We need an automatic machine that sews patch pockets onto jeans. Our dealers sell to mid-sized trouser factories, where one operator lays down the trouser panel and the cut pocket piece. The machine should turn the pocket's raw edges under, sew it on and stack the panel. Plan on 150 a year. Dealers have to roll it into place, set it up and service it with ordinary tools. We have a normal machine builder's shop, with milling up to 1.5 m long, turning, welding, sheet work and painting. Foundries, moulders, extruders, gear cutters, grinders and automation suppliers are close by.

The first pocket is pointed: 160 mm wide, 145 mm long at the sides and 180 mm to the point. Its mouth is already hemmed to three plies, and the denim is about 0.9 mm a ply. It gets two rows of 3 mm stitches in two thread colours, 1.5 and 6.5 mm from the edge. We need at least three pockets a minute, all day. A panel with its pocket weighs 0.5 kg at most. The stack should take 50 ordinary ones, about 10 kg, before anyone empties it. Other pocket shapes will follow, so whatever belongs to one shape should swap without realigning the machine.

It must work inside a bay 2.4 m wide and 1.8 m deep, moving parts included. Keep it under 1.7 m high and 550 kg, with the work surface 850 to 950 mm up for a standing operator. Customers have 220 V single phase, so aim for about 2.6 kW of rated load, and air at 0.5 MPa. There's lint everywhere. Hands will be close to whatever does the folding, so work to ISO 10821 and IEC 60204-1.

# The design

## What one pocket asks for

The first row runs 449 mm round the sides and point, which is 150 stitches. With ten tack stitches at each end it has 170, and the shorter second row has 164. At 1,500 stitches a minute the two take 13.4 s. That leaves 6.6 s of a 20 s cycle for fetching, travelling and stacking, so loading and folding must happen while the previous pocket is sewn.

I therefore separate the stations: folding at x = 290 mm, stacking at 905 and the needle at 1,225. A clamp carries the work between them.

| Choice | Taken | Rejected, and why |
|---|---|---|
| What moves while sewing | Clamp and carriages, about 31 kg (estimate) | The head: its casting alone is 62 kg and doubles the feed force |
| Long feed axis | Toothed belt | 20 mm screw: over 1.3 m it whirls near 1,500 rpm, and 1 m/s on a 20 mm lead needs 3,000 |
| Two colours | Two needle bars that take turns over one hole | Two fixed needles: they hold their spacing in one direction only, so the rows merge on the sides or the point |
| Holding the pocket | Pad that narrows by 5 mm a side | Fixed narrow pad: leaves 8.5 mm loose beside the first row, against 3.5 mm |
| Opening for the operator | Folder lifts and tilts 25° | Lift only: the front folding blade's front edge stays 153 mm above the table, against 310 mm |

## Moving 3 mm between needle strokes

The needle is out of the cloth for about 190° of each turn. At 1,500 stitches a minute that is 21 ms, so a 3 mm step needs 4 × 0.003 / 0.021² = 27 m/s², or 840 N for 31 kg.

- **Feed X:** a 750 W servo drives a 30-tooth pulley through a 5:1 gearbox. It gives 475 N continuously and 1,430 N at peak. X works hard only on the point, for 4.4 s of a 20 s cycle. Its r.m.s. stitching load is about 840 × √(0.53 × 4.4 / 20) = 290 N before rotor inertia.
- **Speed limit:** at 1,900 stitches a minute X needs 1,340 N before rotor inertia. That leaves only 90 N of the peak, so I plan on 1,500.
- **Feed Y:** the same size of servo turns a 20 × 20 ball screw for 650 N continuous. It moves about 19 kg, or 515 N at peak, plus rotor and screw inertia. A preloaded bearing pair takes the thrust at the rear, and the front bearing floats as the screw warms.

The 1.8 m frame is too long for our mill. The X rails lie on ground steel pads, levelled on jack screws and bedded in epoxy.

## Folding denim round a thin blade

A 2 mm spring-steel blade has the pocket's finished outline. The blank lies on it, a rimmed mould wipes the edges down, and three folding blades slide in underneath. Two picks tuck in the hem's ends.

The heights decide whether this works:

- With the centre blade 7 mm above the table, the folding blades pass at 2.8 to 3.8 mm. The 3.2 mm above them takes the hem's three plies (2.7 mm), and the panel lies in the 2.8 mm below.
- The mould leaves 1.0 mm over the blade and 1.5 mm beside it, for one 0.9 mm ply.
- A three-position cylinder holds the blade at 22 mm for loading, 7 mm for folding and 2 mm when it is set down. Two nuts trim it to the cloth.

The folder weighs about 10 kg and needs roughly 20 N m to swing (estimate). Its 40 mm cylinder gives at least 53 N m at both ends. Pilot check valves hold swing and press if the air fails.

## A clamp that clears the foot

The seam slot starts 4 mm outside the pocket's edge and ends 5 mm inside its sides. The presser foot is a 4 mm ring. Slanted cam slots draw the pad's two side segments in for the second row, while the first row holds the pocket.

The clamp's cylinder presses with 145 N at 0.2 MPa, 527 mm in front of the column's axis. Bending of the 64 × 55 mm column raises the pocket end by about 0.16 mm, which the 2 mm sponge absorbs.

## A stack that swings out

Panels hang on a bar that opens by 50°, where it stands 390 mm in front of its pivot. Ten kilograms of cloth and the bar itself ask 42 N m. The 32 mm cylinder pushes 362 N on a 139 mm lever, or 50 N m. The crank droops so that this lever grows from 120 mm with the bar shut to 139 mm with it open.

## Making 150 a year

This volume doesn't repay casting patterns or press tools, so shapes come from stock sections, flat cutting and short machining set-ups.

| Pieces | Material | Process and what it asks |
|---|---|---|
| Frame, tower | S235 tube, mainly 50 × 50 × 3 | Sawn, welded, drilled, painted; rivet nuts where 3 mm is too thin for threads |
| Tables | 304, 4 mm | Cut flat and countersunk, so cloth slides freely |
| Hood, boxes, tray | DC01, mostly 1.5 to 2 mm | Cut and folded; the hood is welded from two halves |
| Carriages, column, outer clamp, mould | 6061-T6 | Sawn or cut from plate, milled where needed, then drilled |
| Centre blade, folding blades, picks, clips | 301 spring strip | Cut; bent or ground where needed |
| Hinge shaft; swing lever | C45; S355 | Ground with keyseats; cut, reamed and broached |
| Stacker bars | S355 tube | Straight bar sawn, the others bent |

I buy the BAS-311HN head in its two-needle build, and also the servos, rails, cylinders, valves, blower and controls.

## Air, cables and hands

Moving leads run through a drag chain of 50 mm radius to the carriage, and a conduit feeds the folder. Suction passes a mesh filter under a clear, latched lid. The screw's thrust bearings, the belt idler and the ball bushes are bought sealed against lint.

A two-hand relay feeds the folder's valves, so it closes only while both start buttons are held. An emergency stop brakes the drives first. After 0.2 s it cuts their power and dumps the air.

## Building and servicing

1. Weld and paint the frame; fit feet, castors, controls and suction.
2. Bed the rails; fit X, then Y.
3. Fit the blade slide and the head, which two push screws set to the seam.
4. Fit tables, clamp, folder, stacker and covers.

A 120 × 100 mm hatch beside the end of the head's bed gives access to the bobbin. The outer clamp plate, centre blade and mould each locate on two pins and come off by screws or knobs.

## Check against the brief

The model doesn't yet have the changes that this table asks for: it still lacks the locating pins, the pinned places for the pick slides, three sealed bearings and two-hand control of the clamp's return, and its start buttons are neither moved nor shrouded.

| Target | Verdict |
|---|---|
| Three pockets a minute | To be tested; 19 s calculated, with loading and folding overlapped and both buttons already held when the clamp comes |
| Two rows, two colours | To be tested; the foot's shank clears the pad by only 0.7 mm along one side |
| 0.9 mm denim | To be tested; the mould leaves 0.1 mm spare over the blade |
| 50 panels, 10 kg | To be tested; the bar holds them with 50 N m against 42, but 50 plies of 0.9 mm keep it 45 mm off its rest. At 0.5 kg each, stop at about 20 |
| Rolled and set up by dealers | Rolling met: six 200 kg castors take the weight once the feet are wound up 30 mm. Set-up and servicing with ordinary tools to be tested |
| Swap without realigning | Missed in part: the folding blades and inner pad have no locating pins. On its screws alone, with 0.25 mm of play each way 17 mm from the middle, a side folding blade can tilt by 0.25 × 65 / 17 = 1.0 mm at its ends, where 0.5 mm is spare above it. Before the first machine is sold, each needs two, and the pick slides, now set by hand in slots, need a pinned place for each shape; the room for the blades' pins on the folding cylinders' end plates is to be checked |
| Bay 2.4 × 1.8 m, height 1.7 m | Met: 2.13 × 1.58 m with stacker and sweep out, before the cloth's thickness; 1.49 m high |
| 550 kg | Met: about 480 kg (estimate) |
| Work surface | Met: 910 mm |
| About 2.6 kW | Met without reserve: 2 × 750 + 550 + 400 + 156 = 2,606 W. Full rated current is 18.8 A on a 20 A breaker |
| Air at 0.5 MPa | Met; cylinders are sized at that pressure or less |
| Lint | To be tested; the screw's front bearing and the folder's two hinge bearings are still listed without seals, and must be ordered sealed |
| ISO 10821, IEC 60204-1 | Missed in part, the rest to be assessed: the clamp returns to the loading table without two-hand control or a light curtain. Before release it must be made to travel and come down there only while both start buttons are held, and to stop if either is let go. The right-hand button is only about 150 mm from its path, where ISO 13855 asks over 250 mm for open buttons, so both must be moved or shrouded to suit the stopping time; the operator's time lost at each fetch has to be worked out |

Two more weak spots remain. The feed beams span 1,700 mm without a middle support. Clamp pressure pulls the front one up with 145 × 600 / 210 = 414 N, which bends the bare tube 0.3 mm with fixed ends or 1.0 mm with free ones. The clamp's reach turns that into about 1 or 4 mm of lift at the pocket. The lift cylinder follows it, but the tilt may make the pressure uneven: with free ends the rear beam also sinks 0.65 mm, and the 332 mm long sponge tilts by (1.0 + 0.65) × 332 / 210 = 2.6 mm, more than its 2 mm thickness. Both beams therefore need a middle support or a stiffer section, which the model lacks, and the pressure is then to be tested. And only the controller keeps the clamp from hitting the head or the lowered blade. A wired interlock that stops the feeds must be added before release; its switches have yet to be chosen.

design.py (build123d, millimetres) builds the pieces and their assembly, and ends with product, the parts list, where each made piece names the folder of its shop programs. Part 1 of 7:

FILE: design.py
"""Automatic jeans pocket setter with a two-needle pattern head."""

import functools
import math
from collections import namedtuple
from contextlib import contextmanager
from itertools import combinations

from build123d import *


# Frame: x from the left front corner, y to the rear, z from the floor
FRAME_L, FRAME_D = 1800, 1100
TUBE, WIDE, LIGHT, WALL, TUBE_R = 50, 100, 30, 3, 4  # frame, wide and light tube; wall and corner
HALF = TUBE / 2
BASE_Z, TOP_Z, DECK_Z = 110, 770, 755  # underside of the frame, top of the outer rails, top of the inner ones
LOW_Z, HIGH_Z, INNER_Z = BASE_Z + HALF, TOP_Z - HALF, DECK_Z - HALF  # the rails' centres
SILL_Z, BRACE_Z = BASE_Z + TUBE, 650
MID_X, CROSS_X, RIGHT_X = 590, 1200, FRAME_L - HALF
MID_Y, REAR_Y = FRAME_D / 2, FRAME_D - HALF
CROSS_L = MID_Y - 1.5 * TUBE
CAP_T, VENT, LEAD_IN = 3, 4, 0.5
FOOT_PLATE_T, FOOT_M, FOOT_H = 10, 16, 35
CASTOR_AT, CASTOR_HOLES, CASTOR_PLATE_T = (92, 10), 54, 4
HEAD_RAILS, BOX_RAILS = (1275, 1625), (CROSS_X, 1500)
SHELF_Y, SHELF_D, SHELF_T = 215, 235, 6

# Tables
TABLE_Z, TABLE_T = 910, 4
UNDER_Z = TABLE_Z - TABLE_T
BEARER_Y, BEARER_L, SIDE_BEARER_L = 10, 585, 280
LOAD_BEARERS, SEW_BEARERS = (118, 505), (570, 725, 1045)
TABLE_SCREWS = (60, 250, 350, 560)
FRONT_TABLE, REAR_TABLE = (95, 530, -85, 298), (102, 530, 302, 595)  # x0, x1, y0, y1
SIDE_TABLE, SEW_TABLE, SIDE_TIE_X = (-90, 93, -30, 298), (532, 1490, -15, 650), 80
HATCH_X, HATCH_W, HATCH_D, HATCH_PLAY, FINGER_D = 1126, 120, 100, 0.3, 18  # over the shuttle's end of the bed
LEDGE_L, LEDGE_W, LEDGE_T = 100, 30, 6
CHAMBER_W, CHAMBER_D, CHAMBER_H, CHAMBER_FLOOR, CHAMBER_YS = 240, 130, 20, 8, (225, 375)
SUCTION_D, SUCTION_PITCH = 4, (36, 30)
HOSE_D, STUB_D, STUB_SEAT, STUB_L, CUFF_L = 36, 32, 30, 42, 25
BRACE_ANGLE = 40

# Pocket jig, and where it is loaded, drawn and sewn
POCKET_W, POCKET_L, POCKET_SIDE = 160, 180, 145
MOUTH_Y, LOAD_X, CLAMP_X = 370, 290, 905
NEEDLE_X, NEEDLE_Y = 1225, 420

# Profile rail 20 and its block
RAIL_W, RAIL_H, RAIL_PITCH, RAIL_WEB = 20, 17.5, 60, 9
BLOCK_H, BLOCK_W, BLOCK_L, BLOCK_HOLES = 30, 44, 77.5, (36, 32)

# Feed X
X_RANGE = (-615, 455)
X_BEAMS, X_RAIL_X, X_RAIL_L = (670, 880), 825, 1280
PAD_W, PAD_T, PAD_L, BEDDING_T, PAD_PITCH, JACK_STEP = 30, 10, 1344, 2, 240, 15
X_RAIL_Z = TOP_Z + BEDDING_T + PAD_T
BUFFER_L, BUFFER_H, BUFFER_PAD, BUFFER_SCREW_AT, BUFFER_GRIP = 32, 26, 15, 23, 17  # stop blocks: pad and screw from the face that is struck
X_BUFFER_W, Y_BUFFER_W = 40, 20
X_BLOCK_X, X_PLATE_W, X_PLATE_T = 65, 210, 20
X_PLATE_Z = X_RAIL_Z + BLOCK_H
BELT_Y, BELT_Z, BELT_W, IDLER_X, DRIVE_X = 775, 742, 25, 230, 1560
PULLEY_TEETH, BELT_PITCH, X_RATIO, JAW_TEETH = 30, 5, 5, 11
PULLEY_R, BELT_T, TOOTH_W, TOOTH_H, Y_BELT_W = 23.3, 1.8, 3, 2.2, 15
HANGER_Z, HANGER_T, GEARBOX_L = TOP_Z - TUBE - 10, 10, 85
IDLER_HANGER_W, IDLER_SLIDE, TENSION_SCREW_L = 80, 10, 30  # the idler slides so far each way
NUT_PLATE_W, NUT_PLATE_T, NUT_PLATE_TOE, HEEL_T, HEEL_H = 30, 12, 20, 10, 25
HEEL_X = -IDLER_HANGER_W / 2 - IDLER_SLIDE
SERVO_W, SERVO_L, SERVO_SHAFT, SERVO_PILOT, SERVO_HOLES = 80, 135, 19, 70, 63.6  # 750 W flange: pilot 70, four plain holes on a circle of 90
SERVO_FLANGE_T, SERVO_SOCKET_Z, SOCKET_D, SOCKET_H = 8, -75, 18, 12
HAT_W, HAT_H, HAT_L, HAT_BRIM, HAT_T, HAT_SLOT = 92, 54, 80, 28, 2, 8  # the guard over each pulley
CHAIN_X, CHAIN_END_X, CHAIN_Y, CHAIN_Z, CHAIN_R, CHAIN_W, CHAIN_H = 735, -85, 960, 675, 50, 46, 24  # drag chain: fixed end, end on the carriage, lower run
TROUGH_X, TROUGH_T = (700, 1340), 2

# Feed Y
Y_TRAVEL, Y_RAIL_X, Y_RAIL_Y, Y_RAIL_L = 250, 60, 830, 420
Y_RAIL_Z = X_PLATE_Z + X_PLATE_T
Y_FRONT, Y_REAR = Y_RAIL_Y - Y_RAIL_L / 2, Y_RAIL_Y + Y_RAIL_L / 2
Y_BLOCKS, Y_PLATE_T = (665, 745), 20
Y_PLATE_Z = Y_RAIL_Z + BLOCK_H
SCREW_Z, SCREW_LEAD, SCREW_END_D, SCREW_GROOVE, NUT_Y, NUT_BRACKET_T = 834, 20, 12, 24, 715, 35
Y_MOTOR_X, Y_PULLEY_Y, END_PLATE_T, NUT_D, SENSOR_M = 150, 1080, 20, 39, 12
MOTOR_PLATE_T, TENSION = 8, 4  # slots set the belt's tension
Y_PULLEY_TEETH, Y_PULLEY_R = 24, 18.5
BELT_GUARD_W, BELT_GUARD_H, BELT_GUARD_T, BELT_POST_L, BELT_POST_XS = 210, 52, 1.5, 26, (62, 104)
STRIKER_X, STRIKER_Y, STRIKER_L, OVERRUN = -93, 745, 24, 1
COLUMN_W, COLUMN_Y, COLUMN_D, COLUMN_TOP = 64, 780, 55, 1125
CHEEK_T, CHEEK_H, TOP_PLATE_T = 15, 75, 10

# Transfer clamp: from the middle of the pocket's mouth on the table
LIFT, LIFT_STROKE, INNER_LIFT, CAM_TRAVEL, SPREAD = 25, 30, 10, 20, 5  # the table, not the piston, ends the way down
SPONGE_T, OUTER_T, SEGMENT_T, GUIDE_T, CAM_T, CAM_PIN_L = 2, 6, 5, 3, 2.5, 7
SPONGE_BAND, SPONGE_BORDER = 20, 8
OUTER_W, OUTER_FRONT, OUTER_REAR = 370, -325, 68
SEAM_OUT, SEAM_IN, POINT_IN = 4, 5, 8  # the seam slot: outside the pocket's edge, inside its sides and inside its point
ARM_X, ARM_W, ARM_FOOT_T, ARM_DOWEL_Y, STRIP_YS, STRIP_T = 160, 40, 20, 33, (-195, -110, -25), 3
BRIDGE_Y, BRIDGE_D, BRIDGE_Z, BRIDGE_T = 175, 75, 75, 15
SLIDE_T, SLIDE_W, SLIDE_H, GUSSET_T = 12, 210, 93, 8
LIFT_RAIL_X, LIFT_RAIL_L, LIFT_BLOCK_Z, LIFT_CYLINDER_Y = 72, 108, 135, 226
BACK_Y, BACK_T = BRIDGE_Y + BRIDGE_D + BLOCK_H, 15
BRIDGE_TOP = BRIDGE_Z + BRIDGE_T
CAM_PIN_X, CAM_PIN_YS, GUIDE_PIN_YS, CAM_BUSH_D, CAM_SLOT, CAM_LUG_T = 45, (-42, -98), (-45, -95), 7, 7.2, 12
INNER_ARM_Z, INNER_ARM_T, INNER_MOUNT_X, INNER_LIFT_Y = 24, 8, 28, 135
INNER_RAIL_Y, INNER_RAIL_Z, INNER_RAIL_L, INNER_CHEEK_Y, INNER_CHEEK_T = 151, 68, 92, 85, 10
GUIDE_Z = SPONGE_T + SEGMENT_T

# Tower, hood and screen
TOWER_X, TOWER_YS, TOWER_TOP, TOWER_END = 75, (MID_Y, 785), 1255, 567
TOWER_BASE_T, TOWER_LID_T, HINGE_PAD_T = 10, 5, 12
TOWER_FRONT, BEAM_Z = MID_Y - HALF, TOWER_TOP - HALF
HOOD_T, HOOD_X, HOOD_FRONT, HOOD_TOP, HOOD_HEM = 1.5, (50, 1790), 810, 1180, 905
HOOD_MOUTH = (100, 1505, 1148)  # x0, x1 and top of the opening
HOOD_NOTCH = (1555, 1045)  # x1 and top of the room for the clamp's bridge, behind the head
WINDOW, WINDOWS = (56, 54, 10), ((628, 1138), (743, 1138), (697, 1032), (817, 1032), (937, 1032))
SCREEN_X, SCREEN_Z, SCREEN_W, SCREEN_H, SCREEN_D, SCREEN_T = 822, 1311, 255, 142, 50, 2
SCREEN_ARM_X, SCREEN_ARM_Y, SCREEN_ARM_Z, SCREEN_ARM_D, SCREEN_CLAMPS = 190, 545, 1282, 25, (235, 520)
DISPLAY_X, DISPLAY_W, DISPLAY_H = 22, 168, 98
GUARD_D, GUARD_XS, GUARD_RISE, GUARD_LEG, GUARD_R = 10, (70, 545), 23, 484, 25

# Folder: the arm from its hinge, the head from the middle of the mouth on the table
HINGE_Y, HINGE_Z, SWING, PRESS, PRESS_STROKE = 470, 1190, 25, 150, 160  # stops, not pistons, end the swing and the press
SWING_STOP_R, SWING_STOP_OUT, PRESS_STOP_AT, PORT_SLOT = 70, 16, (38, 26), 28
PRESS_STOP_M, PRESS_STOP_PITCH, PRESS_STOP_L, PRESS_STOP_GRIP = 8, 1, 41, 20  # shock absorbers, and their thread in the guide block
SHAFT_D, HOUSING_T, HOUSING_HOLES, LUG_T = 20, 20, 88, 15
GUIDE_W, GUIDE_D, GUIDE_H, GUIDE_LOW, FOLDER_ARM_T = 124, 76, 90, 95, 15
HOUSING_X, LEVER_X, LEVER_T, LEVER_R = 85, -154, 20, 115
ROD_X, ROD_D, ROD_L, YOKE_T, YOKE_BLOCK_T, BUSH_D, BUSH_L, GLUE_GAP = 45, 12, 315, 10, 10, 21, 57, 0.04
MOULD_Z, MOULD_T, MOULD_RECESS, MOULD_RIM, MOULD_PLAY = 4.5, 15, 5.5, 12, 1.5
HEM_Y, HEM_PLAY, JIG_KNOB_AT, JIG_DOWEL_AT = -30, 3.5, (26, -60), (45, -45)  # the mould is open over the hem
FOLDER_Z, FOLDER_T, FOLDER_W, FOLDER_FRONT = MOULD_Z + MOULD_T, 10, 256, -332
FOLDER_TOP = FOLDER_Z + FOLDER_T
FOLD, FOLD_Z, FOLD_T, FOLD_GAP, MITRE_GAP = 20, 2.8, 1, 6, 0.5
SIDE_FOLD_X, SIDE_FOLD_Y, FRONT_FOLD_X, FRONT_FOLD_Y = 130, -80, 85, -254
PICK_X, PICK_Y, PICK_L, PICK_W, PICK_H, PICK_HUB, PICK_SHAFT, VANE_SCREW_R = 105, -7, 39, 12, 26, 14, 5, 14.5
PICK_SLIDE_T, KNOB_AT = 5, (75, -28)

# Centre blade: from the middle of the mouth, withdrawn and raised
BLADE_TRAVEL, BLADE_T, BLADE_NECK, BEVEL_ANGLE, BEVEL_H, HOLDER_T, BLADE_ARM_T = 250, 2, 140, 10, 1.2, 4, 12
BLADE_RAISED, BLADE_GAP, BLADE_SET = 22, 7, 2  # its underside over the table: for loading, for folding, and set down on the fold
BLADE_DROP, FOLD_DROP = BLADE_RAISED - BLADE_SET, BLADE_RAISED - BLADE_GAP
HOLDER_Y, HOLDER_SCREW_X, HOLDER_DOWEL_X = 55, 50, 28
BLADE_RAIL_X, BLADE_RAIL_L, BLADE_SLIDE_Y, BLADE_WALL_X, BLADE_ROD_Z = 126, 350, 890, 150, 868
BLADE_BASE_T, BLADE_WALL_H, DROP_RAIL_L, CARRIER_T, CARRIER_W = 10, 92, 96, 12, 50
DROP_AT, DROP_W, DROP_L, DROP_HOLES = (132, 950), 36, 88, 22  # compact cylinder 20, ISO 21287
CLIP_X, CLIP_W, CLIP_L, CLIP_T, CLIP_TAIL = 50, 12, 26, 0.5, 36

# Sewing head: from the needle hole
SHAFT_Z, CRANK_R, CON_ROD_L, NEEDLE_GAUGE, NEEDLE_PLATE_D = 185, 20.6, 55, 10, 56
FOOT_Z, FOOT_DROP, FOOT_D, FOOT_BAR_X = 20, 17, 4, 17
TAKE_UP_X, TAKE_UP_Y, TAKE_UP_THROW, ECCENTRIC_D = 30, 36, 9, 36
BED_Z, BED_FEET = -123, ((135, -210), (355, -210), (135, 70), (445, 70))
HEAD_PLATE, HEAD_PLATE_T, SPIGOT_D, SPIGOT_L = (1250, 1690, 150, 520), 12, 11.5, 6
JACK_W, JACK_D, JACK_H, JACK_GAP = 42, 16, 16, 6
BED_SCREWS = ((140, -170), (250, -170), (140, 140), (250, 140))

# Stacker
STACK_POST_X, UPRIGHT_X, STACK_PLATE_T = 1275, 1210, 6
REST_Y, REST_Z, REST_D, THICK_SLEEVE, THIN_SLEEVE = -30, 750, 25, 50, 33
BAR_D, BAR_WALL, BAR_R, BAR_END_X = 20, 4, 40, 700
PIVOT_Y, PIVOT_Z, PIVOT_L, CRANK_T, CRANK_BUSH_D, STACK_CRANK, STACK_SWING = -25, 275, 30, 29.6, 20, (125, -70), 50
PIVOT_M, PIVOT_D, STACK_LUG_Y = 12, 16, 75
CLAMP_BAR_Y = REST_Y - (THICK_SLEEVE + BAR_D) / 2
SWEEP_X, SWEEP_Y, SWEEP_TOP, SWEEP_ZS, SWEEP, SWEEP_TOE = 1352, -30, 893, (360, 460), 400, 2.3  # toed in, so that its free end lies under the table
SWEEP_ROD_D, SWEEP_ROD_L, SWEEP_BUSH_YS, SWEEP_NOSE_Y, SWEEP_BRACKET_T = 16, 655, (90, 215), 91, 10

# Tray, switches, suction and controls
TRAY_X, TRAY_Y, TRAY_Z, TRAY_W, TRAY_D, TRAY_H, TRAY_T = -107, 270, 928, 250, 290, 130, 2
TRAY_POST_X, TRAY_POST_Y, TRAY_POST_D = -170, 300, 20
START_X, START_L, START_Y, START_Z = 65, 530, BEARER_Y - HALF, 807
SWITCH_PLATE_T = 4
BUTTON_D, BUTTON_HOLE = 22, 22.3  # to IEC 60947-5-1
HAND_HOLE_AT, HAND_HOLE_L, HAND_HOLE_W = 38, 60, 36  # under each start button, for its nut and contacts
FILTER_X, FILTER_Y, FILTER_W, FILTER_D, FILTER_H, FILTER_T, LID_T = 95, 334, 150, 212, 100, 2, 10
FILTER_TOP_T, GASKET_T, GASKET_SQUEEZED = 3, 3, 2
VENT_VALVE_W, VENT_VALVE_D, VENT_VALVE_HOLES = 50, 60, 32
LATCH_HOLES, LATCH_HOOK, CATCH_HOLES, LATCH_T = (-11, -36), 25, (14, 9.5), 1.2  # toggle latch 75, from its pivot; its catch plate, from the hook
BLOWER_X, BLOWER_Y, BLOWER_H, BLOWER_FEET = 570, 332, 140, ((-115, -105), (-20, -105), (-115, 105), (-20, 105))
BLOWER_INLET = (-228, 62, 42)
BOX_X, BOX_Y, BOX_W, BOX_H, BOX_D, BOX_T = 1280, 870, 640, 490, 215, 2
ENTRY_D, LEAD_HOLE = 40, 20
VALVE_X, VALVE_PITCH, VALVE_COUNT, MANIFOLD_X, MANIFOLD_L = 740, 20, 21, 965, 520
DUCT_L, DUCT_W, DUCT_XS = 400, 44, (325, 895, 1480)
BOARD_W, BOARD_H, BOARD_T, BOARD_HOLES, STANDOFF_H = 130, 90, 1.6, (120, 80), 10

# Ball bearings as sold
Bearing = namedtuple("Bearing", "code bore outside width shoulder")
SCREW_BEARING, HINGE_BEARING = Bearing(6002, 15, 32, 9, 20.4), Bearing(6004, 20, 42, 12, 27)
THRUST_BEARING, THRUST_PROUD = Bearing(7002, 15, 32, 9, 20.4), 0.3  # the pair stands proud of its seat, so that the retainer clamps it
TIGHT_SEAT, TIGHT_JOURNAL = -0.02, 0.01  # N7 and k5

# Parallel keys to DIN 6885: the depth of the seat in the shaft and of the way in the hub
Key = namedtuple("Key", "name width length seat way chamfer")
HUB_KEY, LONG_KEY, SCREW_KEY = Key("Hub key", 6, 14, 3.5, 2.8, 0.3), Key("Long key", 6, 20, 3.5, 2.8, 0.3), Key("Screw key", 4, 16, 2.5, 1.8, 0.2)

# Dowel pins to ISO 2338, m6: pressed into one piece; the other has a hole for the first and a slot for the second
DOWEL_D, DOWEL_L, DOWEL_TIGHT, DOWEL_FREE, DOWEL_SLOT_PLAY, DOWEL_SLOT_DEPTH = 5, 12, 4.98, 5.02, 2, 6

# Air cylinders as sold
Twin = namedtuple("Twin", "bore stroke width thick length plate rod pitch screw across along")
TWIN_16, TWIN_SHORT = Twin(16, FOLD, 54, 21, 73, 8, 8, 24, 4, 21, (20, 55)), Twin(16, INNER_LIFT, 54, 21, 63, 8, 8, 24, 4, 21, (15, 35))
Round = namedtuple("Round", "bore stroke cap length nose rod thread reach cushion")
SWING_CYLINDER, STACK_CYLINDER = Round(40, 55, 46, 193, 30, 16, 12, 30, 18), Round(32, 125, 38, 189, 26, 12, 10, 28, 14)
STACK_OUT = STACK_CYLINDER.stroke - 5  # the bar meets the foam with stroke to spare
BLADE_CYLINDER, SWEEP_CYLINDER = Round(20, BLADE_TRAVEL, 27, 310, 22, 8, 8, 24, 15), Round(25, SWEEP, 30, 464, 22, 10, 10, 28, 17)
EYE_W, EYE_NECK, EYE_REACH, PIN_D, ROD_NUT_H = 16, 20, 45, 10, 6  # pivot eyes: width, cap to pin, rod shoulder to pin, pin, lock nut
COMPACT_W, COMPACT_HOLES, COMPACT_BASE, COMPACT_NOSE, COMPACT_PORT, FITTING_L = 47, 32.5, 44, 7, 8, 20  # compact cylinder 32, ISO 21287
FLOAT_L = 32  # what a floating joint adds to a rod

# Metric screws: pitch, clearance hole, counterbore
THREADS = {3: (0.5, 3.4, 6.5), 4: (0.7, 4.5, 8), 5: (0.8, 5.5, 10), 6: (1, 6.6, 11), 8: (1.25, 9, 15), 10: (1.5, 11, 18), 12: (1.75, 13.5, 20)}
WASHERS = {4: (4.3, 9, 0.8), 5: (5.3, 10, 1), 8: (8.4, 16, 1.6)}  # ISO 7089: bore, outside, thickness
RIVET_NUTS = {4: (6, 6.9, 4.7, 8.7, 4.5), 5: (7, 7.9, 5.6, 9.8, 5.5), 6: (9, 9.9, 7.2, 11.2, 6.5)}  # reduced head, as set: hole, head, neck, length, thread

STEEL, SHEET, STAINLESS, ALUMINIUM = "mild steel S235", "steel DC01", "stainless steel 304", "aluminium 6061-T6"
STRONG_STEEL, ALLOY_STEEL, SPRING_STRIP = "structural steel S355", "alloy steel 42CrMo4", "stainless spring steel 301"
GREY, DARK, CREAM, IVORY, BLUE = "#9ea1b3 paint", "#45434f paint", "#e2e0da paint", "#ecebe6 paint", "#3672b4 plastic"
BRIGHT, BLACK = "anodised aluminium", "black paint"


# ---------------------------------------------------------------- Features

UP, DOWN, LEFT, RIGHT, FRONT, REAR = (0, 0, 1), (0, 0, -1), (-1, 0, 0), (1, 0, 0), (0, -1, 0), (0, 1, 0)
ON_FLOOR = (Align.CENTER, Align.CENTER, Align.MIN)
CUT = Mode.SUBTRACT
SIDES = (-1, 1)


def sin(degrees):
    return math.sin(math.radians(degrees))


def cos(degrees):
    return math.cos(math.radians(degrees))


def facing(point, way):
    """The place at point whose z looks along way; where that is level, its y looks up."""
    across = Vector(UP).cross(Vector(way))
    return Location(Plane(point, x_dir=across if across.length > 1e-6 else RIGHT, z_dir=way))


def grid(xs, ys, zs):
    return [(x, y, z) for z in zs for y in ys for x in xs]


def about(middle, span):
    return (middle - span / 2, middle + span / 2)


def block(xs, ys, zs, mode=Mode.ADD):
    """A box between two x, two y and two z."""
    with Locations((min(xs), min(ys), min(zs))):
        Box(abs(xs[1] - xs[0]), abs(ys[1] - ys[0]), abs(zs[1] - zs[0]), align=Align.MIN, mode=mode)


def boss(points, way, d, length, mode=Mode.ADD):
    """A cylinder from each point along way."""
    with Locations(*[facing(point, way) for point in points]):
        Cylinder(d / 2, length, align=ON_FLOOR, mode=mode)


def bore(points, way, d, length):
    boss(points, way, d, length, CUT)


def seat(points, way, d, length):
    """A bore that something fits into, with its lead-in."""
    bore(points, way, d, length)
    with Locations(*[facing(point, way) for point in points]):
        Cone(d / 2 + LEAD_IN, d / 2, LEAD_IN, align=ON_FLOOR, mode=CUT)


def outline(points, plane=Plane.XY):
    """A face through corners (u, v) or (u, v, radius)."""
    corners = [p[:2] for p in points]
    turns_left = sum(a[0] * b[1] - b[0] * a[1] for a, b in zip(corners, corners[1:] + corners[:1])) > 0
    face = Face(Wire.make_polygon(corners if turns_left else corners[::-1]))
    for u, v, *radius in points:
        if radius and radius[0]:
            face = face.fillet_2d(radius[0], [min(face.vertices(), key=lambda corner: math.hypot(corner.X - u, corner.Y - v))])
    return plane * face


def mirrored(half):
    """The corners of an outline that is the same to both sides of u = 0, from its right half."""
    return half + [(-u, *rest) for u, *rest in half[::-1] if u]


def oblong(us, vs, radius=0):
    return [(us[0], vs[0], radius), (us[1], vs[0], radius), (us[1], vs[1], radius), (us[0], vs[1], radius)]


def slot(start, end, width, plane=Plane.XY):
    """A face with round ends about two centres."""
    with BuildSketch(plane) as sketch:
        SlotCenterPoint(((start[0] + end[0]) / 2, (start[1] + end[1]) / 2), end, width)
    return sketch.sketch


def dowel_slot(x, y):
    return slot((x - DOWEL_SLOT_PLAY / 2, y), (x + DOWEL_SLOT_PLAY / 2, y), DOWEL_FREE).face()


def dowel_seats(x, y, top):
    """For two pins that come from above, at x to both sides: a reamed hole on the left and a slot on the right."""
    seat([(-x, y, top)], DOWN, DOWEL_FREE, top)
    extrude(Pos(0, 0, top) * dowel_slot(x, y), -min(top, DOWEL_SLOT_DEPTH), mode=CUT)


def folded(line, thick, plane, radius=None):
    """The section of a sheet along its middle line, bent at each corner to an inside radius, one thickness if none is given."""
    left, right, inside = [], [], radius or thick
    for k, point in enumerate(line):
        here = Vector(point)
        before = (here - Vector(line[k - 1]) if k else Vector(line[1]) - here).normalized()
        after = (Vector(line[k + 1]) - here).normalized() if k < len(line) - 1 else before
        mitre = Vector(UP).cross(before + after) * (thick / 2 / (1 + before.dot(after)))
        turn = before.cross(after).Z
        radii = (0, 0) if abs(turn) < 1e-6 else (inside, inside + thick) if turn > 0 else (inside + thick, inside)
        left.append((*tuple(here + mitre)[:2], radii[0]))
        right.append((*tuple(here - mitre)[:2], radii[1]))
    return outline(left + right[::-1], plane)


def pan(width, depth, height, thick, plane=Plane.XY):
    """A sheet with four walls folded up, to outside sizes; the corners close to 0.3."""
    extrude(outline(oblong(about(0, width - 4 * thick), about(0, depth - 4 * thick)), plane), thick)
    for turn, span, reach in ((0, depth, width / 2), (90, width, depth / 2), (180, depth, width / 2), (270, width, depth / 2)):
        place = Location(plane) * Rot(Z=turn)
        wall = [(reach - 3 * thick, thick / 2), (reach - thick / 2, thick / 2), (reach - thick / 2, 3 * thick)]
        extrude(place * folded(wall, thick, Plane.XZ), span / 2 - 2 * thick, both=True)
        extrude(place * outline(oblong(about(0, span - 2 * thick - 0.4), (2 * thick, height)), Plane.YZ.offset(reach - thick)), thick)


def turned(profile):
    """A body of revolution about z from corners (diameter, z)."""
    revolve(outline([(d / 2, z, *rest) for d, z, *rest in profile], Plane.XZ), Axis.Z)


def sleeve(inside, outside, length, edge=0.3):
    """A ring along z with broken outer edges."""
    turned([(inside, 0), (outside - 2 * edge, 0), (outside, edge), (outside, length - edge), (outside - 2 * edge, length), (inside, length)])


def box_section(width=TUBE, height=TUBE):
    with BuildSketch() as section:
        RectangleRounded(width, height, TUBE_R)
        RectangleRounded(width - 2 * WALL, height - 2 * WALL, TUBE_R - WALL, mode=CUT)
    return section.sketch


def box_tube(length, width=TUBE, height=TUBE, start=0):
    """Square tube along z, with the vent hole that welding needs."""
    extrude(Pos(0, 0, start) * box_section(width, height), length)
    bore([(0, -height / 2, start + length / 2 + 10)], REAR, VENT, WALL)


def pipe(d, wall, length):
    boss([(0, 0, 0)], UP, d, length)
    bore([(0, 0, 0)], UP, d - 2 * wall, length)


def shaft(d, length, edge=LEAD_IN):
    """Round bar along z, with a lead-in at each end."""
    turned([(0, 0), (d - 2 * edge, 0), (d, edge), (d, length - edge), (d - 2 * edge, length), (0, length)])


def bent(corners, radius, d, wall=0):
    """Rod or tube along straights between corners, with one bend radius."""
    with BuildLine() as path:
        FilletPolyline(*corners, radius=radius)
    with BuildSketch(Plane(corners[0], z_dir=Vector(corners[1]) - Vector(corners[0]))) as section:
        Circle(d / 2)
        if wall:
            Circle(d / 2 - wall, mode=CUT)
    sweep(section.sketch, path.wire())


def key_place(key, d, z):
    """Where a key lies in a shaft along z, on the side of +x."""
    return Location(Plane((d / 2 - key.seat, 0, z), x_dir=UP, z_dir=RIGHT))


def key_shape(key, place=Location(), mode=Mode.ADD):
    """A key along x on the plane z = 0; taken away, it leaves its seat."""
    reach = (key.length - key.width) / 2
    extrude(place * slot((-reach, 0), (reach, 0), key.width), key.width, mode=mode)


POINT_SLOPE = (POCKET_L - POCKET_SIDE) / (POCKET_W / 2)


def pocket_edge(x, grown=0):
    """The y of the pocket's pointed end at x, with its outline grown all round."""
    return abs(x) * POINT_SLOPE - POCKET_L - grown * math.hypot(1, POINT_SLOPE)


def pocket(grown, rear, radius=0):
    """The pocket's outline, grown all round and ending at y = rear."""
    side = POCKET_W / 2 + grown
    return mirrored([(0, pocket_edge(0, grown), radius), (side, pocket_edge(side, grown), radius), (side, rear)])


# ---------------------------------------------------------------- Pieces, places and screws

PIECES, SHAPES, PLACES, BODIES, SCREWS, ORDER = {}, {}, {}, {"frame": []}, [], []
OPEN_STEPS, NUT_STEPS, SET_NUTS = [ORDER], {}, []
Screw = namedtuple("Screw", "kind d length grip place through into sunk")
CAP, BUTTON, FLAT, SET, SHOULDER = "Cap screw", "Button screw with nylon patch", "Countersunk screw", "Set screw", "Shoulder screw"
LOCKED = "Cap screw with nylon patch"
STANDARDS = {CAP: "ISO4762", LOCKED: "ISO4762", BUTTON: "ISO7380", FLAT: "ISO10642", SET: "ISO4026"}
SHOULDERS = {4: 5, 8: PIN_D, PIVOT_M: PIVOT_D}  # the shoulder of each thread


class Link:
    """A body that moves as one, with the datum that its pieces are placed from."""

    def __init__(self, name, datum=Location()):
        self.name, self.datum = name, datum

    def point(self, point):
        return [round(v, 3) for v in (self.datum * Pos(point)).position]

    def way(self, way):
        return [round(v, 6) for v in (self.datum * Pos(way)).position - self.datum.position]

    def copy(self, piece, place):
        PLACES.setdefault(piece, []).append(self.datum * (place if isinstance(place, Location) else Pos(place)))
        BODIES.setdefault(self.name, []).append(f"{piece}-{len(PLACES[piece])}")
        return BODIES[self.name][-1]

    def step(self, copies, way, travel=60, **how):
        """way: where the copies come from, or a list of straight moves outward from their place."""
        moves = {"path": [self.way(move) for move in way]} if isinstance(way, list) else {"from": self.way(way), "travel": travel}
        OPEN_STEPS[-1].append({"put": copies, **(how or moves)})

    def put(self, piece, places, way, travel=60, **how):
        """piece: a name, or the names of the parts of one bought unit."""
        for place in places:
            self.step([self.copy(name, place) for name in ([piece] if isinstance(piece, str) else piece)], way, travel, **how)

    def cylinder(self, name, moves, place, out, way, travel=60):
        """A bought drive: its body on this link, its rod on the link that it moves, drawn out so far."""
        rod = Link(moves.name, self.datum).copy(f"{name} rod", place * Pos(0, 0, out))
        self.step([self.copy(f"{name} body", place), rod], way, travel)

    def dowels(self, spots, way):
        """Pins that are pressed in from way until their tips stand at spots."""
        self.put("Dowel pin", [facing(spot, way) * Pos(0, 0, -DOWEL_L) for spot in spots], way, 20)

    def rivet_nuts(self, *pieces):
        """These pieces are too thin for a thread: at this step they get a rivet nut for each of their screws."""
        OPEN_STEPS[-1].append([])
        NUT_STEPS.update(dict.fromkeys(pieces, OPEN_STEPS[-1][-1]))

    def screw(self, kind, d, length, grip, way, spots, through, into, sunk=0, washer=False, at=Location(), path=None):
        """Screws whose heads bear at spots and look along way; they pass grip mm of the pieces in through, and run in into.
        Where room is short they come one by one, along path."""
        name = f"{kind} M{d}x{length:g}"
        sold = f"{STANDARDS[kind]} M{d}x{length:g}" if kind in STANDARDS else f"shoulder screw {SHOULDERS[d]} x {grip:g}, thread M{d} x {length - grip:g}"
        thread = {"male": True, "d": d, "pitch": THREADS[d][0], "from": [0, 0, -grip], "to": [0, 0, -length]}
        PIECES[name] = {"bought": sold} if kind in STANDARDS else {"bought": sold, "material": "alloy steel", "finish": "blackened steel", "threads": [thread]}
        here, under = Link(self.name, self.datum * at), WASHERS[d][2] if washer else 0

        def bring(piece, height):
            copies = [here.copy(piece, facing(spot, way) * Pos(0, 0, height)) for spot in spots]
            for batch in [[one] for one in copies] if path else [copies]:
                here.step(batch, path or way, length + 2)
            return zip(copies, PLACES[piece][-len(spots):])
        if into in NUT_STEPS:
            OPEN_STEPS.append(NUT_STEPS[into])
            SET_NUTS.extend((copy, place, into) for copy, place in bring(f"Rivet nut M{d}", -grip))
            OPEN_STEPS.pop()
        if washer:
            bring(f"Washer M{d}", 0)
        SCREWS.extend(Screw(kind, d, length, grip + under, place, through, into, sunk) for _, place in bring(name, under))

    @contextmanager
    def aside(self, name, way, travel=60):
        """What is put in here is built on the bench, and then brought in as one."""
        OPEN_STEPS.append([])
        yield
        steps = OPEN_STEPS.pop()
        OPEN_STEPS[-1].append({"group": name, "steps": steps})
        self.step([f"@{name}"], way, travel)


def in_a_row(steps):
    """The order, with the steps that were kept for rivet nuts in their places."""
    row = [step for entry in steps for step in (entry if isinstance(entry, list) else [entry])]
    return [{**step, "steps": in_a_row(step["steps"])} if "group" in step else step for step in row]


def screws_in(name, box):
    """The screws that pass or run in a piece, each once, placed in the piece's own coordinates."""
    found = {}
    for place in PLACES.get(name, ()):
        for screw in SCREWS:
            if name == screw.into or name in screw.through:
                own = place.inverse() * screw.place
                span = (screw.grip + 0.5, screw.length) if name == screw.into else (0.2, screw.grip - 0.2)
                ends = [tuple((own * Pos(0, 0, -depth)).position) for depth in span]
                if all(min(a, b) <= high and max(a, b) >= low for a, b, low, high in zip(*ends, box.min, box.max)):
                    found.setdefault(tuple(round(v, 1) + 0 for end in ends for v in end), screw._replace(place=own))
    return list(found.values())


def tapped_floor(d, pitch, depth, place, part):
    """How a tapped hole ends: in the tap drill's point, or through the wall where that is too thin."""
    core = round(d - pitch, 1)
    drilled = depth + math.ceil(2 * pitch)
    tip = drilled + core / 2 * math.tan(math.radians(31))
    if all(part.is_inside((place * Pos(0, 0, -z)).position) for z in (depth, tip + 0.5)):
        return [(d, -depth), (core, -depth), (core, -drilled), (0, -tip)]
    return [(d, -tip - 0.5), (0, -tip - 0.5)]


def room(profile, place):
    with BuildPart() as hole:
        turned(profile)
    return place * hole.part


def screw_hole(screw, name, part):
    """The room for one screw: a clearance hole with its countersink or counterbore, the hole of its rivet nut, or a tapped hole."""
    pitch, clear, counterbore = THREADS[screw.d]
    if name != screw.into:
        sink = 2.24 * screw.d + 0.2
        head = [(sink, 0), (clear, (clear - sink) / 2)] if screw.kind == FLAT else [(clear, 0)]
        if screw.sunk:
            head = [(counterbore, screw.sunk), (counterbore, 0), *head]
        return room([(0, head[0][1]), *head, (clear, -screw.grip), (0, -screw.grip)], screw.place)
    if name in NUT_STEPS:
        hole, head = RIVET_NUTS[screw.d][:2]
        return room([(0, 0), (head, 0), (hole, (hole - head) / 2), (hole, -WALL - 1), (0, -WALL - 1)], screw.place * Pos(0, 0, -screw.grip))
    start = screw.grip - 3 * (screw.kind == SET)
    if "bought" in PIECES[name] or screw.kind == SET:
        floor = [(d, -screw.length - (2 if screw.kind == SET else 0.6)) for d in (screw.d, 0)]
    else:
        floor = tapped_floor(screw.d, pitch, screw.length + math.ceil(4 * pitch) / 2, screw.place, part)
    return room([(0, -start), (screw.d, -start), *floor], screw.place)


def thread_hole(listed, part):
    """The room for a thread that a piece lists."""
    way = Vector(listed["from"]) - Vector(listed["to"])
    place = facing(listed["from"], way)
    return room([(0, 0), (listed["d"], 0), *tapped_floor(listed["d"], listed["pitch"], way.length, place, part)], place)


def piece(name, entry):
    """Lists a piece, and gives its shape the holes of the screws that are placed in it."""
    PIECES[name] = entry

    def with_holes(shape):
        @functools.cache
        @functools.wraps(shape)
        def make():
            blank = shape()
            screws = screws_in(name, blank.bounding_box())
            holes = [screw_hole(screw, name, blank) for screw in screws]
            if "folder" in entry:
                holes += [thread_hole(listed, blank) for listed in entry.get("threads", ())]
            for screw in screws:
                if "bought" in entry and screw.into == name:
                    ends = [(screw.place * Pos(0, 0, -depth)).position for depth in (screw.grip, screw.length + 0.6)]
                    entry.setdefault("threads", []).append(thread(screw.d, THREADS[screw.d][0], *ends))
            if not holes:
                return blank
            with BuildPart() as part:
                add(blank)
                add(holes, mode=CUT)
            return part.part
        SHAPES[name] = make
        return make
    return with_holes


def made(name, material, finish, **more):
    return piece(name, {"folder": name.lower().replace(" ", "_"), "material": material, "finish": finish, **more})


def bought(name, sold_as, material, finish, grams, **more):
    return piece(name, {"bought": sold_as, "material": material, "finish": finish, "grams": grams, **more})


def thread(d, pitch, start, end, male=False):
    return {"male": male, "d": d, "pitch": pitch, "from": [round(v, 2) for v in start], "to": [round(v, 2) for v in end]}


def rail_holes(length):
    count = int((length - 14) // RAIL_PITCH) + 1
    return [(k - (count - 1) / 2) * RAIL_PITCH for k in range(count)]


def block_holes(grip):
    return grid(about(0, BLOCK_HOLES[0]), about(0, BLOCK_HOLES[1]), [BLOCK_H + grip])


def twin_feet(size):
    return [(side * size.across, size.thick, -along) for side in SIDES for along in size.along]


def twin_face(size, out, grip):
    return [(side * (size.width / 2 - 10), size.thick / 2, 1 + size.plate + out + grip) for side in SIDES]


# ---------------------------------------------------------------- Links

MOUTH = Pos(CLAMP_X, MOUTH_Y, TABLE_Z)
HINGE = Pos(LOAD_X, HINGE_Y, HINGE_Z) * Rot(X=-SWING)
MOULD_FROM_HINGE = Pos(0, MOUTH_Y - HINGE_Y, TABLE_Z + PRESS - HINGE_Z)
FOLDER = HINGE * MOULD_FROM_HINGE
NEEDLE = Pos(NEEDLE_X, NEEDLE_Y, TABLE_Z)
PRESS_Y = -POCKET_L / 2

frame, head = Link("frame"), Link("frame", NEEDLE)
x_carriage, y_carriage = (Link(name, Pos(CLAMP_X, 0, 0)) for name in ("X carriage", "Y carriage"))
x_pulley, x_rotor, x_idler = Link("X pulley"), Link("X rotor"), Link("X idler")
y_screw, y_rotor = (Link(name, x_carriage.datum) for name in ("Y screw", "Y rotor"))
lift_stand, outer_clamp, inner_clamp, cam = (Link(name, MOUTH) for name in ("Y carriage", "outer clamp", "inner clamp", "cam plate"))
segments = {-1: Link("left segment", MOUTH), 1: Link("right segment", MOUTH)}
hinge, folder_arm = Link("frame", HINGE), Link("folder arm", HINGE)
press_guide, folder, front_fold = (Link(name, FOLDER) for name in ("folder arm", "folder", "front folding blade"))
side_folds = {-1: Link("left folding blade", FOLDER), 1: Link("right folding blade", FOLDER)}
picks = {-1: Link("left pick", FOLDER), 1: Link("right pick", FOLDER)}
swing_barrel, swing_rod = Link("swing barrel"), Link("swing rod")
blade_slide = Link("blade slide")
blade = Link("blade", Pos(LOAD_X, MOUTH_Y + BLADE_TRAVEL, TABLE_Z + BLADE_RAISED))
main_shaft, con_rod, crosshead, selector, take_up, presser = (Link(name, NEEDLE) for name in ("main shaft", "connecting rod", "crosshead", "needle frame", "take-up lever", "presser foot"))
needle_bars = {0: Link("first needle bar", NEEDLE), -NEEDLE_GAUGE: Link("second needle bar", NEEDLE)}
clamp_bar, stack_barrel, stack_rod, sweep_bar = (Link(name) for name in ("stacker clamp", "stacker barrel", "stacker rod", "stacker sweep"))


def along_x(x, ys, zs):
    return [facing((x, y, z), RIGHT) for y in ys for z in zs]


def along_y(xs, y, zs):
    return [facing((x, y, z), REAR) for x in xs for z in zs]


def upright(spots, z):
    return [Pos(x, y, z) * Rot(Z=180) for x, y in spots]


def lay_rail(link, name, length, place, into, way, path=None):
    link.put(name, [place], way, 40)
    link.screw(CAP, 5, 16, RAIL_WEB, UP, [(x, 0, RAIL_WEB) for x in rail_holes(length)], [], into, at=place, path=path)


def fix_buffer(link, name, place, screw_length, into):
    link.put(name, [place], UP)
    link.screw(CAP, 8, screw_length, BUFFER_GRIP, UP, [(BUFFER_SCREW_AT, 0, BUFFER_GRIP)], [], into, at=place)


# ---------------------------------------------------------------- Welded frame, in the order of its building

POSTS = [(HALF, HALF), (MID_X, HALF), (RIGHT_X, HALF), (MID_X, REAR_Y), (RIGHT_X, REAR_Y)]
STACK_X = UPRIGHT_X - HALF  # the upright's left face
HOOD_POST_X, HOOD_POST_Y = HOOD_X[1] - LIGHT / 2, FRAME_D - LIGHT / 2
FRONT_POST_Y = HOOD_FRONT + HOOD_T + LIGHT / 2
TOWER_Z = TOP_Z + TOWER_BASE_T
BEARER_Z = UNDER_Z - LIGHT / 2
LEVER_PIN = (LOAD_X + LEVER_X - EYE_W / 2, HINGE_Y - LEVER_R * sin(SWING / 2), HINGE_Z - LEVER_R * cos(SWING / 2))
SWING_SPAN = EYE_NECK + SWING_CYLINDER.length + SWING_CYLINDER.reach + SWING_CYLINDER.stroke + EYE_REACH
SWING_PIVOT = (LEVER_PIN[0], LEVER_PIN[1] + SWING_SPAN, LEVER_PIN[2])
BLADE_ROD_X = BLADE_WALL_X + 7.5
BLADE_NOSE_Y = BLADE_SLIDE_Y - 40 - BLADE_TRAVEL - BLADE_CYLINDER.reach - ROD_NUT_H - FLOAT_L
SWEEP_PLATE_X, SWEEP_Z = STACK_POST_X + TUBE, sum(SWEEP_ZS) / 2
X_SENSOR, SENSOR_GAP = (LOAD_X + 10, X_BEAMS[0] - HALF - 14), 1  # under the X plate's front strip, clear of its window
TROUGH_Z = CHAIN_Z - CHAIN_H / 2

frame.put("Corner post", upright(POSTS[:1], BASE_Z), UP)
frame.put("Cross rail", along_y([HALF], TUBE, [LOW_Z]), REAR)
frame.put("Switch rail", along_y([HALF], TUBE, [HIGH_Z]), REAR)
frame.put("Duct post", upright([(WIDE / 2, MID_Y)], BASE_Z), REAR)
frame.put("Cross rail", along_y([HALF], MID_Y + HALF, [LOW_Z, BRACE_Z, HIGH_Z]), REAR)
frame.put("Wide post", upright([(WIDE / 2, REAR_Y)], BASE_Z), REAR)
frame.put("Left front rail", along_x(TUBE, [HALF], [LOW_Z, HIGH_Z]), RIGHT)
frame.put("Left rear rail", along_x(WIDE, [REAR_Y], [LOW_Z, HIGH_Z]), RIGHT)
frame.put("Post", upright(POSTS[1::2], BASE_Z), RIGHT)
frame.put("Front sill", along_x(MID_X + HALF, [HALF], [LOW_Z]), RIGHT)
frame.put("Front deck rail", along_x(MID_X + HALF, [HALF], [INNER_Z]), RIGHT)
frame.put("Right rear rail", along_x(MID_X + HALF, [REAR_Y], [LOW_Z, HIGH_Z]), RIGHT)
frame.put("Middle sill", along_x(WIDE, [MID_Y], [LOW_Z]), RIGHT)
frame.put("Inner post", upright([(MID_X, MID_Y), (CROSS_X, MID_Y)], SILL_Z), UP)
frame.put("Middle deck rail", along_x(WIDE, [MID_Y], [INNER_Z]), UP)
frame.put("Inner post", upright([(STACK_POST_X + HALF, HALF)], SILL_Z), FRONT)
frame.put("Feed beam", along_x(TUBE, X_BEAMS, [HIGH_Z]), RIGHT)
frame.put("Gun post", upright(POSTS[2:3], BASE_Z), RIGHT)
frame.put("Post", upright(POSTS[4:], BASE_Z), RIGHT)
frame.put("End rail", along_y([RIGHT_X], TUBE, [LOW_Z, HIGH_Z]), RIGHT)
frame.put("Cross rail", along_y([MID_X, CROSS_X], TUBE, [LOW_Z]) + along_y([MID_X], MID_Y + HALF, [LOW_Z]), UP)
frame.put("Box rail", along_y(BOX_RAILS, MID_Y + HALF, [LOW_Z]), UP)
frame.put("Cross rail", along_y([MID_X], TUBE, [INNER_Z]), UP)
frame.put("Head rail", along_y(HEAD_RAILS, TUBE, [INNER_Z]), UP)
frame.put("Tube cap", [(x, y, TOP_Z - CAP_T) for x, y in POSTS[:2] + POSTS[3:]], UP)
frame.put("Gun post cap", [(*POSTS[2], TOP_Z - CAP_T)], UP)
FOOT_PLATES = [Pos(x, y, BASE_Z - FOOT_PLATE_T / 2) * turn for x, y, turn in (
    (HALF, HALF, Rot()), (MID_X, HALF, Rot()), (RIGHT_X, HALF, Rot(Y=180)),
    (HALF, REAR_Y, Rot(X=180)), (MID_X, REAR_Y, Rot(X=180)), (RIGHT_X, REAR_Y, Rot(Z=180)))]
frame.put("Foot plate", FOOT_PLATES, DOWN)
frame.put("Blower shelf", [(0, SHELF_Y, SILL_Z)], UP)
frame.put("Idler hanger", [(IDLER_X, BELT_Y, HANGER_Z)], DOWN)
frame.put("Drive hanger", [(DRIVE_X, BELT_Y, HANGER_Z)], DOWN)
frame.put("Chain trough", [(TROUGH_X[0], X_BEAMS[1] + HALF, TROUGH_Z)], [(0, 10, 0), (0, 0, 200)])
frame.put("Sensor tab", upright([X_SENSOR], TOP_Z - 12), UP)
frame.put("Tower base", [(0, TOWER_FRONT, TOP_Z)], UP)
frame.put("Nose bracket", [(BLADE_ROD_X, BLADE_NOSE_Y, BLADE_ROD_Z)], UP)
frame.put("Short table post", upright([(x, HALF) for x in (HALF, *LOAD_BEARERS, SEW_BEARERS[0])] + [(HALF, SIDE_BEARER_L - 5)], TOP_Z), UP)
frame.put("Table post", upright([(x, HALF) for x in SEW_BEARERS[1:]] + [(x, MID_Y) for x in LOAD_BEARERS + SEW_BEARERS], DECK_Z), UP)
frame.put("Table bearer", along_y(LOAD_BEARERS + SEW_BEARERS, BEARER_Y, [BEARER_Z]), UP)
frame.put("Side bearer", along_y([HALF], BEARER_Y, [BEARER_Z]), UP)
frame.put("Side tie", along_x(HALF + LIGHT / 2, TABLE_SCREWS[:2], [BEARER_Z]), UP)
frame.put("Table brace", [facing((SEW_BEARERS[0] + LIGHT / 2, HALF, UNDER_Z - 20), (cos(BRACE_ANGLE), 0, -sin(BRACE_ANGLE)))], FRONT)
frame.put("Start bar", along_x(START_X, [START_Y], [START_Z]), FRONT)
START_ENDS = [((START_X, START_Y, START_Z), LEFT), ((START_X + START_L, START_Y, START_Z), RIGHT)]
for end, way in START_ENDS:
    frame.put("Button cap", [facing(end, way)], way)
frame.put("Tower front post", upright([(TOWER_X, TOWER_YS[0])], TOWER_Z), UP)
frame.put("Tower rear post", upright([(TOWER_X, TOWER_YS[1])], TOWER_Z), UP)
frame.put("Tower front beam", along_x(TOWER_X + HALF, TOWER_YS[:1], [BEAM_Z]), RIGHT)
frame.put("Tower rear beam", along_x(TOWER_X + HALF, TOWER_YS[1:], [BEAM_Z]), RIGHT)
frame.put("Tower tie", along_y([TOWER_X, TOWER_END - HALF], TOWER_YS[0] + HALF, [BEAM_Z]), UP)
frame.put("Tube cap", along_x(TOWER_END, TOWER_YS, [BEAM_Z]), RIGHT)
frame.put("Hinge pad", [(LOAD_X, TOWER_FRONT, HINGE_Z)], FRONT)
frame.put("Swing lug", [(SWING_PIVOT[0] - EYE_W / 2 - LUG_T, *SWING_PIVOT[1:])], DOWN)
frame.put("Hood front post", upright([(HOOD_POST_X, FRONT_POST_Y)], TOP_Z), UP)
frame.put("Hood right post", upright([(HOOD_POST_X, HOOD_POST_Y)], TOP_Z), UP)
frame.put("Hood left post", upright([(HOOD_X[0] + LIGHT / 2, HOOD_POST_Y)], TOWER_Z), UP)
frame.put("Stacker post", upright([(STACK_POST_X, -HALF)], SILL_Z + 30), FRONT)
frame.put("Sweep plate", [(SWEEP_PLATE_X, 0, SWEEP_Z)], RIGHT)
frame.put("Sweep bracket", [(SWEEP_X, SWEEP_NOSE_Y, SWEEP_Z)], RIGHT)
frame.rivet_nuts("Corner post", "Gun post", "Duct post", "Feed beam", "Side tie", "Switch rail", "Head rail", "Box rail", "Front sill", "Front deck rail", "Left rear rail", "Right rear rail", "Middle sill",
                 "Middle deck rail", "Chain trough", "Table bearer", "Side bearer", "Tower front post", "Tower rear post", "Tower front beam", "Tower rear beam",
                 "Hood front post", "Hood right post", "Hood left post", "Stacker post")

# ---------------------------------------------------------------- Feet, ducts, suction and controls

for plate in FOOT_PLATES:
    foot, castor = plate.position, (plate * Pos(*CASTOR_AT)).position
    under = BASE_Z - FOOT_PLATE_T
    with frame.aside(f"foot at {foot.X:.0f}, {foot.Y:.0f}", DOWN, 30):
        frame.put(("Foot stud", "Foot base"), [(foot.X, foot.Y, 0)], UP)
        frame.put("Foot nut", [(foot.X, foot.Y, under - 14.8)], UP)
    swivel = Pos(castor.X, castor.Y, under) * Rot(Z=90 if foot.X > MID_X else 180)
    frame.put(("Castor fork", "Castor wheel"), [swivel], DOWN, 20)
    frame.screw(CAP, 6, 12, CASTOR_PLATE_T, DOWN, grid(about(0, CASTOR_HOLES), about(0, CASTOR_HOLES), [-CASTOR_PLATE_T]), ["Castor fork"], "Foot plate", at=swivel)

DUCTS = [(Pos(x, MID_Y, SILL_Z), UP, "Middle sill") for x in DUCT_XS]
DUCTS.append((Pos(HALF, MID_Y + HALF, SILL_Z + DUCT_L / 2 + 25) * Rot(X=-90) * Rot(Z=90), REAR, "Duct post"))
for place, way, carrier in DUCTS:
    frame.put("Wiring duct", [place], way, 20)
    frame.screw(BUTTON, 4, 12, 2, UP, grid(about(0, DUCT_L - 100), [0], [2]), ["Wiring duct"], carrier, at=place, path=[(0, 0, 150)])

BOX_Z = SILL_Z + BOX_H / 2
box = Link("frame", Pos(BOX_X, BOX_Y, BOX_Z) * facing((0, 0, 0), REAR))  # seen through its door
Device = namedtuple("Device", "name spots width height depth")
DEVICES = [Device("Servo drive", [(-270, 100), (-200, 100), (-130, 100)], 55, 160, 140), Device("Power supply", [(-50, 100)], 60, 150, 115),
           Device("Motion controller", [(85, 100)], 150, 160, 45), Device("Contactor", [(-270, -105), (-215, -105)], 45, 80, 85),
           Device("Safety relay", [(-155, -105)], 24, 100, 115), Device("Mains terminal", [(-85, -105)], 70, 50, 40),
           Device("Branch breakers", [(220, 160)], 90, 85, 70), Device("Blower contactor", [(200, 20)], 45, 80, 75), Device("Two-hand relay", [(275, 20)], 24, 100, 115)]
BOARDS, BOX_ENTRIES = [(80, -105), (230, -105)], grid((-260, -180, -100, -20, 60, 140), [-205], [0])
STANDOFFS = [spot for x, y in BOARDS for spot in grid(about(x, BOARD_HOLES[0]), about(y, BOARD_HOLES[1]), [BOX_T])]

EARTH_STUDS = {"Control box": box.datum * Pos(-15, -105, BOX_T) * Rot(Z=-90), "Control box door": box.datum * facing((-15, -135, BOX_D + GASKET_SQUEEZED), DOWN),
               "Box rail": Pos(BOX_RAILS[1], BOX_Y - 130, SILL_Z) * Rot(Z=90)}


def earth(name):
    """A stud of its own, with one lead under its nut."""
    stud = Link("frame", EARTH_STUDS[name])
    for part, z in (("Earth stud", 0), ("Earth terminal", 1), ("Earth nut", 1.8)):
        stud.put(part, [(0, 0, z)], UP, 20)


with frame.aside("control box", [(0, 0, 5), (0, 400, 0)]):
    box.put("Control box", [(0, 0, 0)], UP)
    earth("Control box")
    box.rivet_nuts("Control box")
    box.put("Entry gland", [facing(spot, DOWN) for spot in BOX_ENTRIES], DOWN)
    box.put("Gland nut", [(x, y, BOX_T) for x, y, _ in BOX_ENTRIES], UP, 240)
    box.put("Board standoff", STANDOFFS, UP, 240)
    box.put("Standoff nut", [facing((x, y, 0), DOWN) for x, y, _ in STANDOFFS], DOWN)
    box.put("Valve board", [(x, y, BOX_T + STANDOFF_H) for x, y in BOARDS], UP, 240)
    box.screw(BUTTON, 3, 6, BOARD_T, UP, [(x, y, z + STANDOFF_H + BOARD_T) for x, y, z in STANDOFFS], [], "Board standoff")
    for device in DEVICES:
        box.put(device.name, [(x, y, BOX_T) for x, y in device.spots], UP, 240)
        box.screw(BUTTON, 4, 12, 2, UP, [(x, end, BOX_T + 2) for x, y in device.spots for end in about(y, device.height + 20)], [device.name], "Control box")
    FAN = facing((-BOX_W / 2, -55, 85), LEFT)
    box.put("Filter fan", [FAN], LEFT)
    box.screw(CAP, 4, 35, 25, UP, grid(about(0, 71.5), about(0, 71.5), [25]), ["Filter fan"], "Control box", at=FAN)
frame.screw(BUTTON, 6, 16, BOX_T, UP, grid(BOX_RAILS, [BOX_Y + 150], [SILL_Z + BOX_T]), ["Control box"], "Box rail")
earth("Box rail")
with box.aside("control box door", UP):
    box.put("Control box door", [(0, 0, BOX_D)], UP)
    box.put("Door gasket", [(0, 0, BOX_D + GASKET_SQUEEZED)], DOWN)
    earth("Control box door")
for side in SIDES:
    box.screw(BUTTON, 4, 12, BOX_T, (side, 0, 0), grid([side * (BOX_W / 2 + BOX_T)], about(0, BOX_H - 100), [BOX_D - 12]), ["Control box door"], "Control box")

VALVES = Pos(MANIFOLD_X, MID_Y - HALF, INNER_Z) * Rot(X=90)
frame.put("Valve manifold", [VALVES], [(0, -60, 0), (0, 0, -200), (0, -700, 0)])
frame.screw(CAP, 6, 16, 5, UP, grid(about(0, MANIFOLD_L - 20), [0], [5]), ["Valve manifold"], "Middle deck rail", at=VALVES, path=[(0, 0, 90), (0, -200, 0), (0, 0, 700)])
AIR_UNIT = (1560, TUBE, INNER_Z)
frame.put(("Filter regulator", "Pressure gauge"), [AIR_UNIT], [(0, 60, 0), (0, 0, -150), (0, -400, 0)])
frame.screw(CAP, 5, 12, 2, REAR, grid(about(AIR_UNIT[0] - 30, 26), [TUBE + 2], [INNER_Z]), ["Filter regulator"], "Front deck rail")
GUN = (RIGHT_X, TUBE, 535)
frame.put("Blow gun", [GUN], REAR)
frame.screw(CAP, 5, 12, 2, REAR, grid([RIGHT_X], [TUBE + 2], about(GUN[2], 20)), ["Blow gun"], "Gun post")
frame.screw(BUTTON, 5, 12, 0, LEFT, grid([0], [HALF + 8], (643, 691)), [], "Corner post", washer=True)  # spare fixings for a bundle table
for x in (642, 1470):
    frame.put("Sill block", [(x, HALF - 10, SILL_Z)], UP)
    frame.screw(CAP, 4, 50, 38, UP, grid(about(x, 28), [HALF - 10], [SILL_Z + 38]), ["Sill block"], "Front sill")

SHELF_Z = SILL_Z + SHELF_T
frame.put("Blower", [(BLOWER_X, BLOWER_Y, SHELF_Z)], [(0, 0, 5), (-180, 0, 0), (0, -600, 0)])
frame.screw(CAP, 6, 10, 4, UP, [(BLOWER_X + x, BLOWER_Y + y, SHELF_Z + 4) for x, y in BLOWER_FEET], ["Blower"], "Blower shelf")
frame.put("Hose clip", [facing((BLOWER_X + BLOWER_INLET[0], BLOWER_Y + BLOWER_INLET[1], SHELF_Z + BLOWER_INLET[2]), LEFT)], LEFT)
suction = Link("frame", Pos(FILTER_X, FILTER_Y, SHELF_Z))
FILTER_STUBS = [(FILTER_W / 2 - FILTER_T, y, FILTER_H / 2) for y in (-70, 70)]
VENT_VALVE = (FILTER_T + (VENT_VALVE_W - FILTER_W) / 2, FILTER_T - FILTER_D / 2, FILTER_H / 2)
LID_UNDER = FILTER_H + FILTER_TOP_T + GASKET_SQUEEZED
LID_STUB_Z = LID_UNDER + LID_T - CHAMBER_FLOOR
CATCHES = [facing((side * FILTER_W / 2, 0, LID_UNDER + LID_T / 2 - CATCH_HOLES[1]), (side, 0, 0)) for side in SIDES]
with suction.aside("filter box", UP):
    suction.put("Filter box", [(0, 0, 0)], UP)
    for side, name in zip(SIDES, ("Filter box front", "Filter box end")):
        suction.put(name, [facing((0, side * (FILTER_D / 2 - FILTER_T), 0), (0, side, 0))], (0, side, 0))
    suction.put("Filter box top", [(0, 0, FILTER_H)], UP)
    suction.put("Box stub", [facing(spot, RIGHT) for spot in FILTER_STUBS], RIGHT)
    suction.rivet_nuts("Filter box")
    suction.put("Hose clip", [facing(spot, RIGHT) * Pos(0, 0, STUB_L) for spot in FILTER_STUBS], RIGHT)
    suction.put("Suction valve", [VENT_VALVE], [(0, 20, 0), (48, 0, 0), (0, 60, 0), (0, 0, 150)])
    suction.screw(BUTTON, 4, 10, FILTER_T, FRONT, grid(about(VENT_VALVE[0], VENT_VALVE_HOLES), [-FILTER_D / 2], about(VENT_VALVE[2], VENT_VALVE_HOLES)), ["Filter box front"], "Suction valve")
    suction.put("Lid gasket", [(0, 0, FILTER_H + FILTER_TOP_T)], UP)
suction.screw(BUTTON, 6, 8, FILTER_T, UP, grid([0], about(0, 110), [FILTER_T]), ["Filter box"], "Blower shelf")
with suction.aside("filter lid", UP, 110):
    suction.put("Filter lid", [(0, 0, LID_UNDER)], UP)
    suction.put("Hose stub", [(0, 0, LID_STUB_Z)], UP)
    suction.put("Hose clip", [(0, 0, LID_STUB_Z + STUB_L)], UP)
    suction.put("Lint filter", [(0, 0, LID_UNDER)], DOWN)
    for side, place in zip(SIDES, CATCHES):
        suction.put("Latch catch", [place], (side, 0, 0))
        suction.screw(BUTTON, 4, 10, LATCH_T, UP, grid(about(0, CATCH_HOLES[0]), [CATCH_HOLES[1]], [LATCH_T]), ["Latch catch"], "Filter lid", at=place)
for side, place in zip(SIDES, CATCHES):
    pivot = place * Pos(0, -LATCH_HOOK, 0)
    suction.put("Lid latch", [pivot], (side, 0, 0))
    suction.screw(BUTTON, 4, 10, LATCH_T, UP, grid([0], LATCH_HOLES, [LATCH_T]), ["Lid latch"], "Filter box", at=pivot, path=[(0, 0, 25), (0, 200, 0)])

with frame.aside("switch panel", [(110, 0, 0), (0, 0, -160), (-400, 0, 0)]):
    frame.put("Switch plate", [(TUBE, 0, HIGH_Z)], RIGHT)
    for names, y, z, span in ((("Isolator box", "Isolator dial", "Isolator handle"), 140, 660, 88), (("Breaker box",), 240, 655, 108)):
        frame.put(names, [facing((TUBE, y, z), LEFT)], LEFT)
        frame.screw(BUTTON, 4, 6, 2, LEFT, grid([TUBE - 2], [y], about(z, span)), names[:1], "Switch plate")
frame.screw(CAP, 6, 16, SWITCH_PLATE_T, RIGHT, grid([TUBE + SWITCH_PLATE_T], (130, 250), [HIGH_Z]), ["Switch plate"], "Switch rail", path=[(60, 0, 0), (0, 0, -300), (-400, 0, 0)])
